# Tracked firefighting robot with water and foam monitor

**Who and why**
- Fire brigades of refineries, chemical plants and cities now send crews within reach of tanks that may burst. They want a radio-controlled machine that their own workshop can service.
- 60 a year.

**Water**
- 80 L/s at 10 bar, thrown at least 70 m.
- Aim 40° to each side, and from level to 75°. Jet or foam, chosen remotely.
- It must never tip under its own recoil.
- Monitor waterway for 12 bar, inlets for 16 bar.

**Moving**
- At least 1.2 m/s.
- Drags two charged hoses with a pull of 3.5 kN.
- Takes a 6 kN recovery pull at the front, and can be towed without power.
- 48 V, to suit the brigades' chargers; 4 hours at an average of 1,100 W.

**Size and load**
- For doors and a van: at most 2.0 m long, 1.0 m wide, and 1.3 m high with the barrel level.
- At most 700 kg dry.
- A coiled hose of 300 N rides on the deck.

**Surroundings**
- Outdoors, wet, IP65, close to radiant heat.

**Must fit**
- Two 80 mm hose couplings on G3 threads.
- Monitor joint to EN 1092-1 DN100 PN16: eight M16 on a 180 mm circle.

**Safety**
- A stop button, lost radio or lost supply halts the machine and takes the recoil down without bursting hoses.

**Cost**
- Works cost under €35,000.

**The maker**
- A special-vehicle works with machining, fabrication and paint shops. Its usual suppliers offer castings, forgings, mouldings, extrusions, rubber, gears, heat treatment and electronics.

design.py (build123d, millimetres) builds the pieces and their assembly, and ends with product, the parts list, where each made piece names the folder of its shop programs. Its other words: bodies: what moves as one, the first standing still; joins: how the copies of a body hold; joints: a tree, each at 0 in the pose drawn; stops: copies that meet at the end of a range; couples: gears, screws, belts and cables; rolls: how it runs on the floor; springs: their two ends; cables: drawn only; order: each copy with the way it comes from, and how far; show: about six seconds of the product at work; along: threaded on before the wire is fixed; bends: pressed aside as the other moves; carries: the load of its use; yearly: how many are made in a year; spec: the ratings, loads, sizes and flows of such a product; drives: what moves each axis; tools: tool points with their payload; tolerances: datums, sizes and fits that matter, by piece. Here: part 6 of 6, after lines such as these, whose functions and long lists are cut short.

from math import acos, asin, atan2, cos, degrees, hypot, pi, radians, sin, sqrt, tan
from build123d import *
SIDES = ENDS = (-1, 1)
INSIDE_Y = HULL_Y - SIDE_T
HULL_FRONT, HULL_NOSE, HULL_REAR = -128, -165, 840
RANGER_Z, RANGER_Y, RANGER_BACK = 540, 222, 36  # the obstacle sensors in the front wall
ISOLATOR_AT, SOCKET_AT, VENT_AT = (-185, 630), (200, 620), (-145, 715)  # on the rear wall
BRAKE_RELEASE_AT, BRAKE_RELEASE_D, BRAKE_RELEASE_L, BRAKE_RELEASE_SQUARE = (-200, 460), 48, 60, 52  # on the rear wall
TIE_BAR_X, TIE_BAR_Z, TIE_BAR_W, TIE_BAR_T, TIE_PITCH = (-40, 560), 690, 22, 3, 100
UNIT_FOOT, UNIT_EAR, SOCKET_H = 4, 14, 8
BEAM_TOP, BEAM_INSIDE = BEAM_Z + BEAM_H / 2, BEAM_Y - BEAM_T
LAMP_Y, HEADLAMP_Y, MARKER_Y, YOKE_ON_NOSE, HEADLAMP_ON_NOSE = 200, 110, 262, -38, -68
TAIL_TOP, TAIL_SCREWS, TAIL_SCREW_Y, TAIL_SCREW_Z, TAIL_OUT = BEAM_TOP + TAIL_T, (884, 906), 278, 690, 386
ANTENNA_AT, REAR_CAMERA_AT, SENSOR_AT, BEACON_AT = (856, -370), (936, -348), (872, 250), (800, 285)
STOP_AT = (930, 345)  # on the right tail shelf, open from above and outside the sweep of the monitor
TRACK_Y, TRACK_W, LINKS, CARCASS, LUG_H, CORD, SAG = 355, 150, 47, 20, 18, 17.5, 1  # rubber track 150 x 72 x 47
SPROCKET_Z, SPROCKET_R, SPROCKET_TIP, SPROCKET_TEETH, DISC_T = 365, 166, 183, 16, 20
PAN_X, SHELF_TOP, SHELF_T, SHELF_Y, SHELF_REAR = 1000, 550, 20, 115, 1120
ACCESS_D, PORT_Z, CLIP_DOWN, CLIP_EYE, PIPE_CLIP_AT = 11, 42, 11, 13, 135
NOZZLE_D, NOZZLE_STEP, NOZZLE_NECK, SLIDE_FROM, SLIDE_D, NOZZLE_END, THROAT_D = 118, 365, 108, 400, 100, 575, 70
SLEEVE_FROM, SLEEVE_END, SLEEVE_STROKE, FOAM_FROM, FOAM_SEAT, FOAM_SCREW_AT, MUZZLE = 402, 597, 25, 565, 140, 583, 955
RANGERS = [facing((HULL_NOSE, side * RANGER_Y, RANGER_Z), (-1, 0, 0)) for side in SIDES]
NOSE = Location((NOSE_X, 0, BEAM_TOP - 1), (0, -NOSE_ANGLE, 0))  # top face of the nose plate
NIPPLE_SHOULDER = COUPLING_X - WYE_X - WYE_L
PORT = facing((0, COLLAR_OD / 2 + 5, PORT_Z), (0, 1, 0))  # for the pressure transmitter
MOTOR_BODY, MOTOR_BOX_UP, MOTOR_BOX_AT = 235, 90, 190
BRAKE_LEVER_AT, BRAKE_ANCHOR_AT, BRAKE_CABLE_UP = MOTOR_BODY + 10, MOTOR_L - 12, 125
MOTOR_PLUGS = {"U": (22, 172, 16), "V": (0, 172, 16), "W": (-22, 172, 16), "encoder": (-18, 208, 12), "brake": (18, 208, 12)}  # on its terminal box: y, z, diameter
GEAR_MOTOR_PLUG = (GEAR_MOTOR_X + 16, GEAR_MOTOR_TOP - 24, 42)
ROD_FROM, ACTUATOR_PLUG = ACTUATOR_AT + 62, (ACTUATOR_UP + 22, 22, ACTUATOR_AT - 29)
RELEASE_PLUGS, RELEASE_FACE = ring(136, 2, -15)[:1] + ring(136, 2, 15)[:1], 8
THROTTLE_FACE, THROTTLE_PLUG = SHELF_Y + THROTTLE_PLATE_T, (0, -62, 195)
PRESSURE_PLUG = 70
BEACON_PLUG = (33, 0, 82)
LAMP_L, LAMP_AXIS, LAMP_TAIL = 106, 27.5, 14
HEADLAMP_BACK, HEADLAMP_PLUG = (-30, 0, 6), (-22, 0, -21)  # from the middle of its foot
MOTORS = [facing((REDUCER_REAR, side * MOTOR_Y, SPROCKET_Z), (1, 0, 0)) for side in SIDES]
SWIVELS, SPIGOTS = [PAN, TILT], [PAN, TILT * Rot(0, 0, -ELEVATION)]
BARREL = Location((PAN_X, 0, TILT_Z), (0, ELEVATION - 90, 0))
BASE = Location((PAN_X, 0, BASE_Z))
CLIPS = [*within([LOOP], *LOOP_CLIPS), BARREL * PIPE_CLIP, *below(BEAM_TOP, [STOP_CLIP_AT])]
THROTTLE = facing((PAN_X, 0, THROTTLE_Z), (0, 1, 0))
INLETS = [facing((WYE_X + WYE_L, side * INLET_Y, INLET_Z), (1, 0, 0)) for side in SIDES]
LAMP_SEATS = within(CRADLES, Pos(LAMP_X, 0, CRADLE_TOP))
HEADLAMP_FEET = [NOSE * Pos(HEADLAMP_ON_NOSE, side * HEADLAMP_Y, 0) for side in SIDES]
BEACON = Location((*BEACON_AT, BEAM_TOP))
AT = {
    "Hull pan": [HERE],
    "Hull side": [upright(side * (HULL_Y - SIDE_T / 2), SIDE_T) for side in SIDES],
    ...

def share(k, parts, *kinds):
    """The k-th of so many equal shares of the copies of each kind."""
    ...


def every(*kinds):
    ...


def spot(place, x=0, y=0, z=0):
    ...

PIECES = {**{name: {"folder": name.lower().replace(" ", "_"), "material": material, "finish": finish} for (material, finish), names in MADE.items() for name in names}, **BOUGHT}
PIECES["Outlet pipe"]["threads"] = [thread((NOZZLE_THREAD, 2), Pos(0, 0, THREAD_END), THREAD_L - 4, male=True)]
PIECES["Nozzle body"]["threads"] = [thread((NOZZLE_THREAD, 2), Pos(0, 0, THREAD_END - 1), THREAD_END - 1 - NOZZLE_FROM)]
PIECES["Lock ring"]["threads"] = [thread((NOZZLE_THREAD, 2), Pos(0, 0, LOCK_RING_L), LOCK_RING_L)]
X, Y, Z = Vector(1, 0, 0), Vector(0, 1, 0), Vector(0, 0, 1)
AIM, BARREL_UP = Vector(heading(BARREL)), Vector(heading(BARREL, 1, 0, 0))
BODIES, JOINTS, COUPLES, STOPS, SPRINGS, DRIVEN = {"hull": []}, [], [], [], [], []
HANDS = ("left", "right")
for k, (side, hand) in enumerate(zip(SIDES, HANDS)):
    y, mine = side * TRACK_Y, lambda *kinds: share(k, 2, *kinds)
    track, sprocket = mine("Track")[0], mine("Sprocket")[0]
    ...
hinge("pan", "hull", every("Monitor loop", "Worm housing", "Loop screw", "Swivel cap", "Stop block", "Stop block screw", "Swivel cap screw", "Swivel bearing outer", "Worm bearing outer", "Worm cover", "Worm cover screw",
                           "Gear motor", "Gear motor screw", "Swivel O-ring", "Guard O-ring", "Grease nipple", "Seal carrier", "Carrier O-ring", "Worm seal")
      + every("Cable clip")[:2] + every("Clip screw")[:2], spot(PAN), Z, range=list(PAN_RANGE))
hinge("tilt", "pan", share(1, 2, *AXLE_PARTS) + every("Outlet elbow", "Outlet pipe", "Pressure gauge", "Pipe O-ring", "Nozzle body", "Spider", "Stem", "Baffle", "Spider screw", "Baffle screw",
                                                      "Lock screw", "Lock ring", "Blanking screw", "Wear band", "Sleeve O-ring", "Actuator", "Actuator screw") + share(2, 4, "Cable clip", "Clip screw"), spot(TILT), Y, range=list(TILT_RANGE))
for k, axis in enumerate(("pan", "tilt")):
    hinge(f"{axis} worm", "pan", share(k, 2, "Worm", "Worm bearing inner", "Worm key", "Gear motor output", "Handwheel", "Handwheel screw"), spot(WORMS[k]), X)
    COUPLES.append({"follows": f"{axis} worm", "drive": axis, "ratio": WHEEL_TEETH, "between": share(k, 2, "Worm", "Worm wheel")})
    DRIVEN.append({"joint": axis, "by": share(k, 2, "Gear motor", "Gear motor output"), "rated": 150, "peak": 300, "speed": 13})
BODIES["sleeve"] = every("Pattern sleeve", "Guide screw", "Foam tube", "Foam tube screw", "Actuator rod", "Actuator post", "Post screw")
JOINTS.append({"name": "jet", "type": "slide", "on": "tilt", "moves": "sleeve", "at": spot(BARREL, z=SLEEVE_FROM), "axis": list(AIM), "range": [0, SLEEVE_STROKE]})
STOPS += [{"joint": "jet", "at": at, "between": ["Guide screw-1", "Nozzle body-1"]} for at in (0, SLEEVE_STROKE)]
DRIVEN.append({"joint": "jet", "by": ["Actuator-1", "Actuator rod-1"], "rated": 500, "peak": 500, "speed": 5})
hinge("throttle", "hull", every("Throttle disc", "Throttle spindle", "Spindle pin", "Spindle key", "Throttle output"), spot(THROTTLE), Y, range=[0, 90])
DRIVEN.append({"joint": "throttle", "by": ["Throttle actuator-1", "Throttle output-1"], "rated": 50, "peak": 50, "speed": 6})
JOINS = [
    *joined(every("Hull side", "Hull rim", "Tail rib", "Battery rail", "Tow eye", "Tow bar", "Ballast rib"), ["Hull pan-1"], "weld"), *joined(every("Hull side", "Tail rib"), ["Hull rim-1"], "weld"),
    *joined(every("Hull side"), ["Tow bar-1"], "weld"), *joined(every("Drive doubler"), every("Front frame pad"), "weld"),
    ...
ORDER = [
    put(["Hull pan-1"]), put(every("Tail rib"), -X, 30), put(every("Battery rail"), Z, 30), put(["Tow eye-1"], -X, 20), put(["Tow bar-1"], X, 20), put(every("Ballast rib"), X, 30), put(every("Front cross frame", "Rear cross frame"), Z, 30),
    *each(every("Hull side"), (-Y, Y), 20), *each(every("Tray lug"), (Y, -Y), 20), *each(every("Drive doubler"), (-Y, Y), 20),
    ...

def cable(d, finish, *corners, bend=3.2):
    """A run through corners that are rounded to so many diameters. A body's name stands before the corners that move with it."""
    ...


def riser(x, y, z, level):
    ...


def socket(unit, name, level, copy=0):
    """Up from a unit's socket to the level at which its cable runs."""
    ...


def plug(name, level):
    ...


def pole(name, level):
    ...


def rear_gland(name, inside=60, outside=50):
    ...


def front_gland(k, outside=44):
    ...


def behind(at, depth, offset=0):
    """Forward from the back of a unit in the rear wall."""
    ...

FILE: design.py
def to_motor(k, name, level):
    """Down in front of the tray, into a track motor's terminal box."""
    y, z, _ = MOTOR_PLUGS[name]
    return riser(*spot(MOTORS[k], MOTOR_BOX_UP + SOCKET_H, y, z), level)[::-1]


def along_wall(side, lane, to):
    """Forward on a tie bar, beside the hatch that the battery passes; the lanes count from the wall."""
    return [(x, side * (INSIDE_Y - 3 - 5.5 * lane), TIE_BAR_Z + TIE_BAR_T + 2.8) for x in (TIE_BAR_X[1] - 12 * lane, to)]


def through_clip(n, way=1):
    return [spot(CLIPS[n], -CLIP_EYE, way * y, 6) for y in (-22, 22)]


def to_lamp(n, k):
    x, y, z = spot(LAMP_SEATS[n], LAMP_L / 2 + LAMP_TAIL, 0, LAMP_AXIS)
    return [*front_gland(k), (HULL_FRONT - 44, y, z), (x, y, z)]


def to_headlamp(n, k):
    x, y, z = HEADLAMP_FEET[n].position + Vector(*HEADLAMP_PLUG)
    return [*front_gland(k, 38), (x + 50, y, z), (x, y, z)]


def to_marker(side, k):
    return [*front_gland(k, 38), *(spot(NOSE, HEADLAMP_ON_NOSE, side * MARKER_Y, -depth) for depth in (34, 12))]


def from_below(at):
    """Up into what stands on a tail shelf."""
    return [(*at, 680), (*at, TAIL_TOP - 14)]


# The electrics
# 48 V: battery (200 A, 300 A peak) > main fuse 250 A > isolator 300 A > contactor 300 A in 50 mm2 > each track driver (75 A, 120 A peak) in 25 mm2 > its motor in three cores of 16 mm2.
#   Both drivers and the converter draw 165 A at their ratings and 260 A at their peaks. The charging socket goes to the battery's own protected port.
# 24 V, 40 A: the converter is fed from behind the isolator through a 30 A fuse; it feeds the control board (10 A fuse) and the monitor driver (15 A a channel, 28 A in all).
# 24 V "run": leaves the board through the safety relay's two contacts in series, and feeds the contactor's coil, both brakes, the throttle and the enable lines of the track and monitor drivers.
#   Each of the stop button's NC contacts has its own pair of cores to the relay, which drops out if either opens, or if cores touch each other or the braid. So the button cuts the drives,
#   drops the brakes and shuts the throttle without the controller; the controller does the same 0.5 s after the radio is lost. The brake release's switch stops it likewise.
#   The relay pulls in again only on the transmitter's start key, and only if the contactor's mirror contact shows that it has opened.
# Track motors: the phases and the encoder go to their driver, the brake to the board. Pan, tilt and jet: motor and position sensor share a cable to the monitor driver.
# Throttle: a plug of its own on the board gives it "run" and set-point pulses, and reads its position. If either fails (stop, fuse, isolator, battery, lead or controller), its capacitors
#   shut it in the same 15 s; the worms hold the aim meanwhile, so the recoil only falls.
# The board switches spot lamps, headlamps, markers, beacon, spray valve and hose releases, reads the gas sensor and the pressure transmitter, and feeds the radio, which feeds both cameras.
#   Every lead that leaves the hull has a resettable fuse of its own, so a burnt one puts out only itself. CAN links board, radio, drivers, inclinometer and obstacle sensors.
#   Each pin-out on the board has a keyed plug of its own series or pin count, so a lead fits only where its pins agree.
# Recoil: the nozzle's gap is fixed, so the pressure at the monitor's foot gives the recoil, 360 N a bar. From it, the absolute pan and tilt angles and the inclinometer, the board
#   works out the tipping moments about the idlers and about either track, and keeps the weight's moment 1.3 times as large: it closes the throttle, and holds pan and tilt until
#   the pressure has fallen. It also caps the opening by aim and slope, so that even 16 bar at the inlets cannot tip the robot. On level ground, fed with 12 bar, that leaves 78 L/s ahead
#   and 76 to the side at a level aim, and all 80 L/s from 15 degrees up. The throttle stays shut while a sensor is silent.
POSITIVE, SHEATH, BRAID = "red rubber", "black rubber", "stainless steel"
PAN_PLUG, TILT_PLUG = (Vector(spot(swivel, *GEAR_MOTOR_PLUG)) for swivel in SWIVELS)
CAMERA_TAIL, BEACON_TAIL = Vector(spot(LAMP_SEATS[3], -LAMP_L / 2 - LAMP_TAIL, 0, LAMP_AXIS)), Vector(spot(BEACON, *BEACON_PLUG))
VALVE = AT["Spray valve"][0]
ahead = lambda place, x, y, z, length: [spot(place, x, y, z - length), spot(place, x, y, z)]
to_release = lambda k, n: ahead(AT["Hose coupling"][k], *RELEASE_PLUGS[n], RELEASE_FACE, 30)
to_ranger = lambda k, y: ahead(RANGERS[k], 0, y, -RANGER_BACK, 30)
CABLES = [
    cable(13, POSITIVE, *pole("plus", 660), *socket("Main fuse", "in", 660)[::-1]),
    cable(13, POSITIVE, *socket("Main fuse", "out", 675), (620, -195, 675), *behind(ISOLATOR_AT, 55, -13)[::-1]),
    cable(13, POSITIVE, *behind(ISOLATOR_AT, 55, 13), (660, -150, 660), *socket("Contactor", "in", 660)[::-1]),

    *(cable(10, POSITIVE, *socket("Contactor", "out", 665), *socket("Track driver", "plus", 665, k)[::-1]) for k in (0, 1)),
    *(cable(10, SHEATH, *socket("Track driver", "minus", level, k), *pole("minus", level)[::-1]) for k, level in enumerate((650, 675))),
    cable(6, POSITIVE, *socket("Contactor", "in", 635), *socket("Converter fuse", "in", 635)[::-1]),
    cable(6, POSITIVE, *socket("Converter fuse", "out", 635), (612, -20, 635), *socket("Converter", "plus", 635)[::-1]),
    cable(6, SHEATH, *socket("Converter", "minus", 625), *socket("Track driver", "minus", 625)[::-1]),
    cable(9, SHEATH, *pole("charge", 645), (500, 2, 645), (700, 195, 645), *behind(SOCKET_AT, 34)[::-1]),
    cable(7, SHEATH, *socket("Converter", "board", 620), (775, -10, 620), *plug("supply", 620)[::-1]),
    cable(9, SHEATH, *socket("Converter", "monitor", 670), *socket("Monitor driver", "supply", 670)[::-1]),
    *(run for k, hand in enumerate(HANDS) for run in (
        *(cable(9, "orange rubber", *socket("Track driver", phase, 640, k), *to_motor(k, phase, 640)) for phase in "UVW"),
        cable(6, SHEATH, *socket("Track driver", "encoder", 625, k), *to_motor(k, "encoder", 625)),
        cable(5, SHEATH, *plug(f"{hand} brake", 605), (600, SIDES[k] * 215, 605), (400, SIDES[k] * 215, 605), *to_motor(k, "brake", 605)))),
    cable(5, SHEATH, *plug("contactor", 660), *socket("Contactor", "coil", 660)[::-1]),
    cable(5, SHEATH, *plug("tracks", 590), *socket("Track driver", "bus in", 590, 1)[::-1]),
    cable(5, SHEATH, *socket("Track driver", "bus out", 625, 1), (604, 20, 625), *socket("Track driver", "bus in", 625)[::-1]),
    cable(5, SHEATH, *plug("monitor", 670), *socket("Monitor driver", "bus", 670)[::-1]),
    cable(5, SHEATH, *plug("radio", 600), *socket("Radio", "bus", 600)[::-1]),
    cable(5, SHEATH, *plug("inclinometer", 655), (520, 15, 655), *socket("Inclinometer", "bus in", 655)[::-1]),
    cable(5, SHEATH, *socket("Inclinometer", "bus out", 650), (610, -244, 650), *along_wall(-1, 0, -75), (-99, -RANGER_Y - 5, 620), *to_ranger(0, -5)),
    cable(5, SHEATH, *to_ranger(0, 5)[::-1], *to_ranger(1, -5)),
    *(run for n, (side, hand) in enumerate(zip(SIDES, HANDS)) for run in (
        cable(5, SHEATH, *plug(f"{hand} marker", 720), *along_wall(side, 1, -60), *to_marker(side, 3 + 3 * side)),
        cable(5, SHEATH, *plug(f"{hand} spot", 695), *along_wall(side, 2, -45), *to_lamp(2 * n, 3 + 2 * side)),
        cable(5, SHEATH, *plug(f"{hand} headlamp", 710), *along_wall(side, 3, -30), *to_headlamp(n, 3 + side)))),
    cable(5, SHEATH, *socket("Radio", "front camera", 650), *along_wall(1, 0, -75), (-95, 215, 675), (-95, 60, 675), *to_lamp(1, 3)),
    cable(5, SHEATH, *socket("Radio", "rear camera", 590), *rear_gland("camera", 80, 48), (HULL_REAR + 48, -280, 730), (CAMERA_TAIL.X - 50, -280, 730),
          (CAMERA_TAIL.X - 50, CAMERA_TAIL.Y, 770), CAMERA_TAIL - X * 50, CAMERA_TAIL),
    cable(5, SHEATH, *socket("Radio", "antenna", 590), *rear_gland("antenna", outside=56), (930, -235, 615), (930, -335, 615), (915, ANTENNA_AT[1], 680), *from_below(ANTENNA_AT)),
    cable(5, SHEATH, *plug("sensor", 580), *rear_gland("sensor", outside=48), (HULL_REAR + 48, 215, 645), (*SENSOR_AT, 645), *from_below(SENSOR_AT)),
    cable(5, SHEATH, *plug("beacon", 650), (700, 190, 650), *rear_gland("beacon", 60, 48), (HULL_REAR + 48, 215, 770), (HULL_REAR + 45, BEACON_TAIL.Y - 30, BEACON_TAIL.Z), BEACON_TAIL + X * 30, BEACON_TAIL),
    cable(6, SHEATH, *plug("stop", 685), *socket("Safety relay", "board", 685)[::-1]),
    cable(4, SHEATH, *socket("Safety relay", "mirror", 632), *socket("Contactor", "mirror", 632)[::-1]),
    cable(4, SHEATH, *socket("Safety relay", "start", 700), *socket("Radio", "start", 700)[::-1]),
    cable(4, SHEATH, *socket("Safety relay", "brake release", 622), (372, 22, 622), (372, 22, 500), (700, -150, 500), *behind(BRAKE_RELEASE_AT, BRAKE_RELEASE_L)[::-1]),
    # The stop button's four silicone cores run in glass sleeving and steel braid, under the shelf
    cable(8, BRAID, *socket("Safety relay", "button", 732), (700, 130, 732), *rear_gland("stop"), *through_clip(3, -1), (STOP_AT[0], STOP_AT[1] - 52, BEAM_TOP - 6), (STOP_AT[0], STOP_AT[1] - 52, 650), (*STOP_AT, 650),
          (*STOP_AT, TAIL_TOP - 40)),
    # Bowden cables from the brake release to each motor's anchor, and their wires on to its lever
    *(run for side, motor in zip(SIDES, MOTORS) for run in (
        cable(6, SHEATH, *behind(BRAKE_RELEASE_AT, BRAKE_RELEASE_L, side * 14), *(spot(motor, BRAKE_CABLE_UP, 0, BRAKE_ANCHOR_AT + reach) for reach in (70, 0)), bend=12),
        cable(2, BRAID, *(spot(motor, BRAKE_CABLE_UP, 0, z) for z in (BRAKE_ANCHOR_AT, BRAKE_LEVER_AT + 8))))),
    cable(5, SHEATH, *plug("valve", 580), *rear_gland("valve", 50, 44), (HULL_REAR + 44, -140, 600), (950, -140, 480), spot(VALVE, -40, -100, 24), spot(VALVE, -40, -24, 24)),
    cable(6, SHEATH, *plug("release", 650), (690, -25, 650), *rear_gland("release", 60, 46), (HULL_REAR + 46, -160, 625), (945, -155, 465), (1170, -120, 430), *to_release(0, 1)),
    cable(6, SHEATH, *to_release(0, 0)[::-1], *to_release(1, 1)),
    cable(5, SHEATH, *plug("pressure", 580), *rear_gland("pressure", outside=60), (915, 175, 600), *(spot(BASE * PORT, z=PRESSURE_PLUG + reach) for reach in (35, 0))),
    cable(7, SHEATH, *plug("throttle", 615), (740, 100, 615), *rear_gland("throttle", 50, 48), *(spot(THROTTLE, 0, THROTTLE_PLUG[1] - reach, THROTTLE_PLUG[2]) for reach in (45, 0))),
    # Between their glands and their first clips the monitor's three cables hang in loops that give for the whole range; the loops' first points stand with the hull
    cable(8, SHEATH, *socket("Monitor driver", "pan", 605), *rear_gland("pan", 60, 56), (925, 140, 640), (945, 205, 660), (930, 190, 770), "pan", (PAN_X - 10, 125, 790), PAN_PLUG + Z * 44, PAN_PLUG),
    cable(8, SHEATH, *socket("Monitor driver", "tilt", 640), *rear_gland("tilt", 60, 54), (895, 125, 690), (905, 160, 760), (930, 140, 815), "pan", (PAN_X + 20, 100, 810), *through_clip(0, -1),
          (PAN_X + 82, -60, 790), (PAN_X + 70, -214, 880), *through_clip(1), TILT_PLUG - Y * 42 - Z * 50, TILT_PLUG - Y * 42, TILT_PLUG),
    cable(6, SHEATH, *socket("Monitor driver", "jet", 625), *rear_gland("jet", 60, 46), (880, 115, 735), (865, 195, 790), (850, 250, 850), (870, 190, 905), "tilt", spot(BARREL, 5, 80, 70), *through_clip(2, -1),
          spot(BARREL, 66, 46, 215), spot(BARREL, ACTUATOR_PLUG[0], ACTUATOR_PLUG[1], ACTUATOR_PLUG[2] - 30), spot(BARREL, *ACTUATOR_PLUG)),
    # Braided hoses from the spray valve to both spray pipes
    *(cable(14, BRAID, spot(VALVE, 0, side * 50, 24), spot(VALVE, 0, side * 170, 24), (1120, side * 260, 560), spot(tail, z=130), spot(tail, z=28)) for side, tail in zip(SIDES, AT["Hose tail"])),
]

product = {
    "name": "Tracked firefighting robot",
    "yearly": 60,
    "pieces": PIECES,
    "bodies": BODIES,
    "joins": JOINS,
    "joints": JOINTS,
    "stops": STOPS,
    "couples": COUPLES,
    "springs": SPRINGS,
    "bends": [[track, roller] for k, track in enumerate(every("Track")) for roller in share(k, 2, "Roller")],
    "drives": DRIVEN,
    "tools": [{"on": "Foam tube-1", "at": spot(BARREL, z=MUZZLE), "payload_kg": 5}],
    "rolls": {"along": [-1, 0, 0], "wheels": []},
    "cables": CABLES,
    "tolerances": {"together": [["Throttle disc", "Throttle spindle"]]},  # the reamer is run through both pin holes of each pair on the bench
    "order": ORDER,
    "show": [{"move": {"left sprocket": 180, "right sprocket": 180, "roll": round(pi * (SPROCKET_R + CORD))}, "seconds": 2, "steady": True}, {"move": {"tilt": 45, "pan": 35, "throttle": 90}, "seconds": 1.5},
             {"move": {"jet": SLEEVE_STROKE}, "seconds": 0.6}, {"move": {"pan": -35, "tilt": 15}, "seconds": 1.5}, {"move": {"pan": 0, "tilt": 0, "jet": 0, "throttle": 0}, "seconds": 1}],
    "carries": [{"on": ["Front lid-1"], "newtons": 300}],  # a coiled hose
    "spec": {
        "grams": 697000,
        "size": [1810, 890, 1415], "volts": 48, "watts": 1100, "run_hours": 4, "ip": 65, "use": "vehicle, outdoor, wet",
        "mates": [["Monitor shelf-1", "PCD 180"], ["Inlet nipple-1", "G3"], ["Inlet nipple-2", "G3"]],
        "flows": [{"of": "water", "bar": 12, "in": spot(inlet, z=NIPPLE_SHOULDER + 140), "out": spot(BARREL, z=MUZZLE - 20), "open": {"throttle": 90}} for inlet in INLETS],
        "loads": [{"on": "Nozzle body-1", "newtons": 3600, "way": list(-AIM), "at": spot(BARREL, z=NOZZLE_END)},  # recoil at 80 L/s, which the throttle allows from 15 degrees up
                  {"on": "Tow eye-1", "newtons": 6000, "way": [-1, 0, 0]}, {"in": "Monitor loop-1", "bar": 12}, {"in": "Inlet wye-1", "bar": 16}],
    },
}
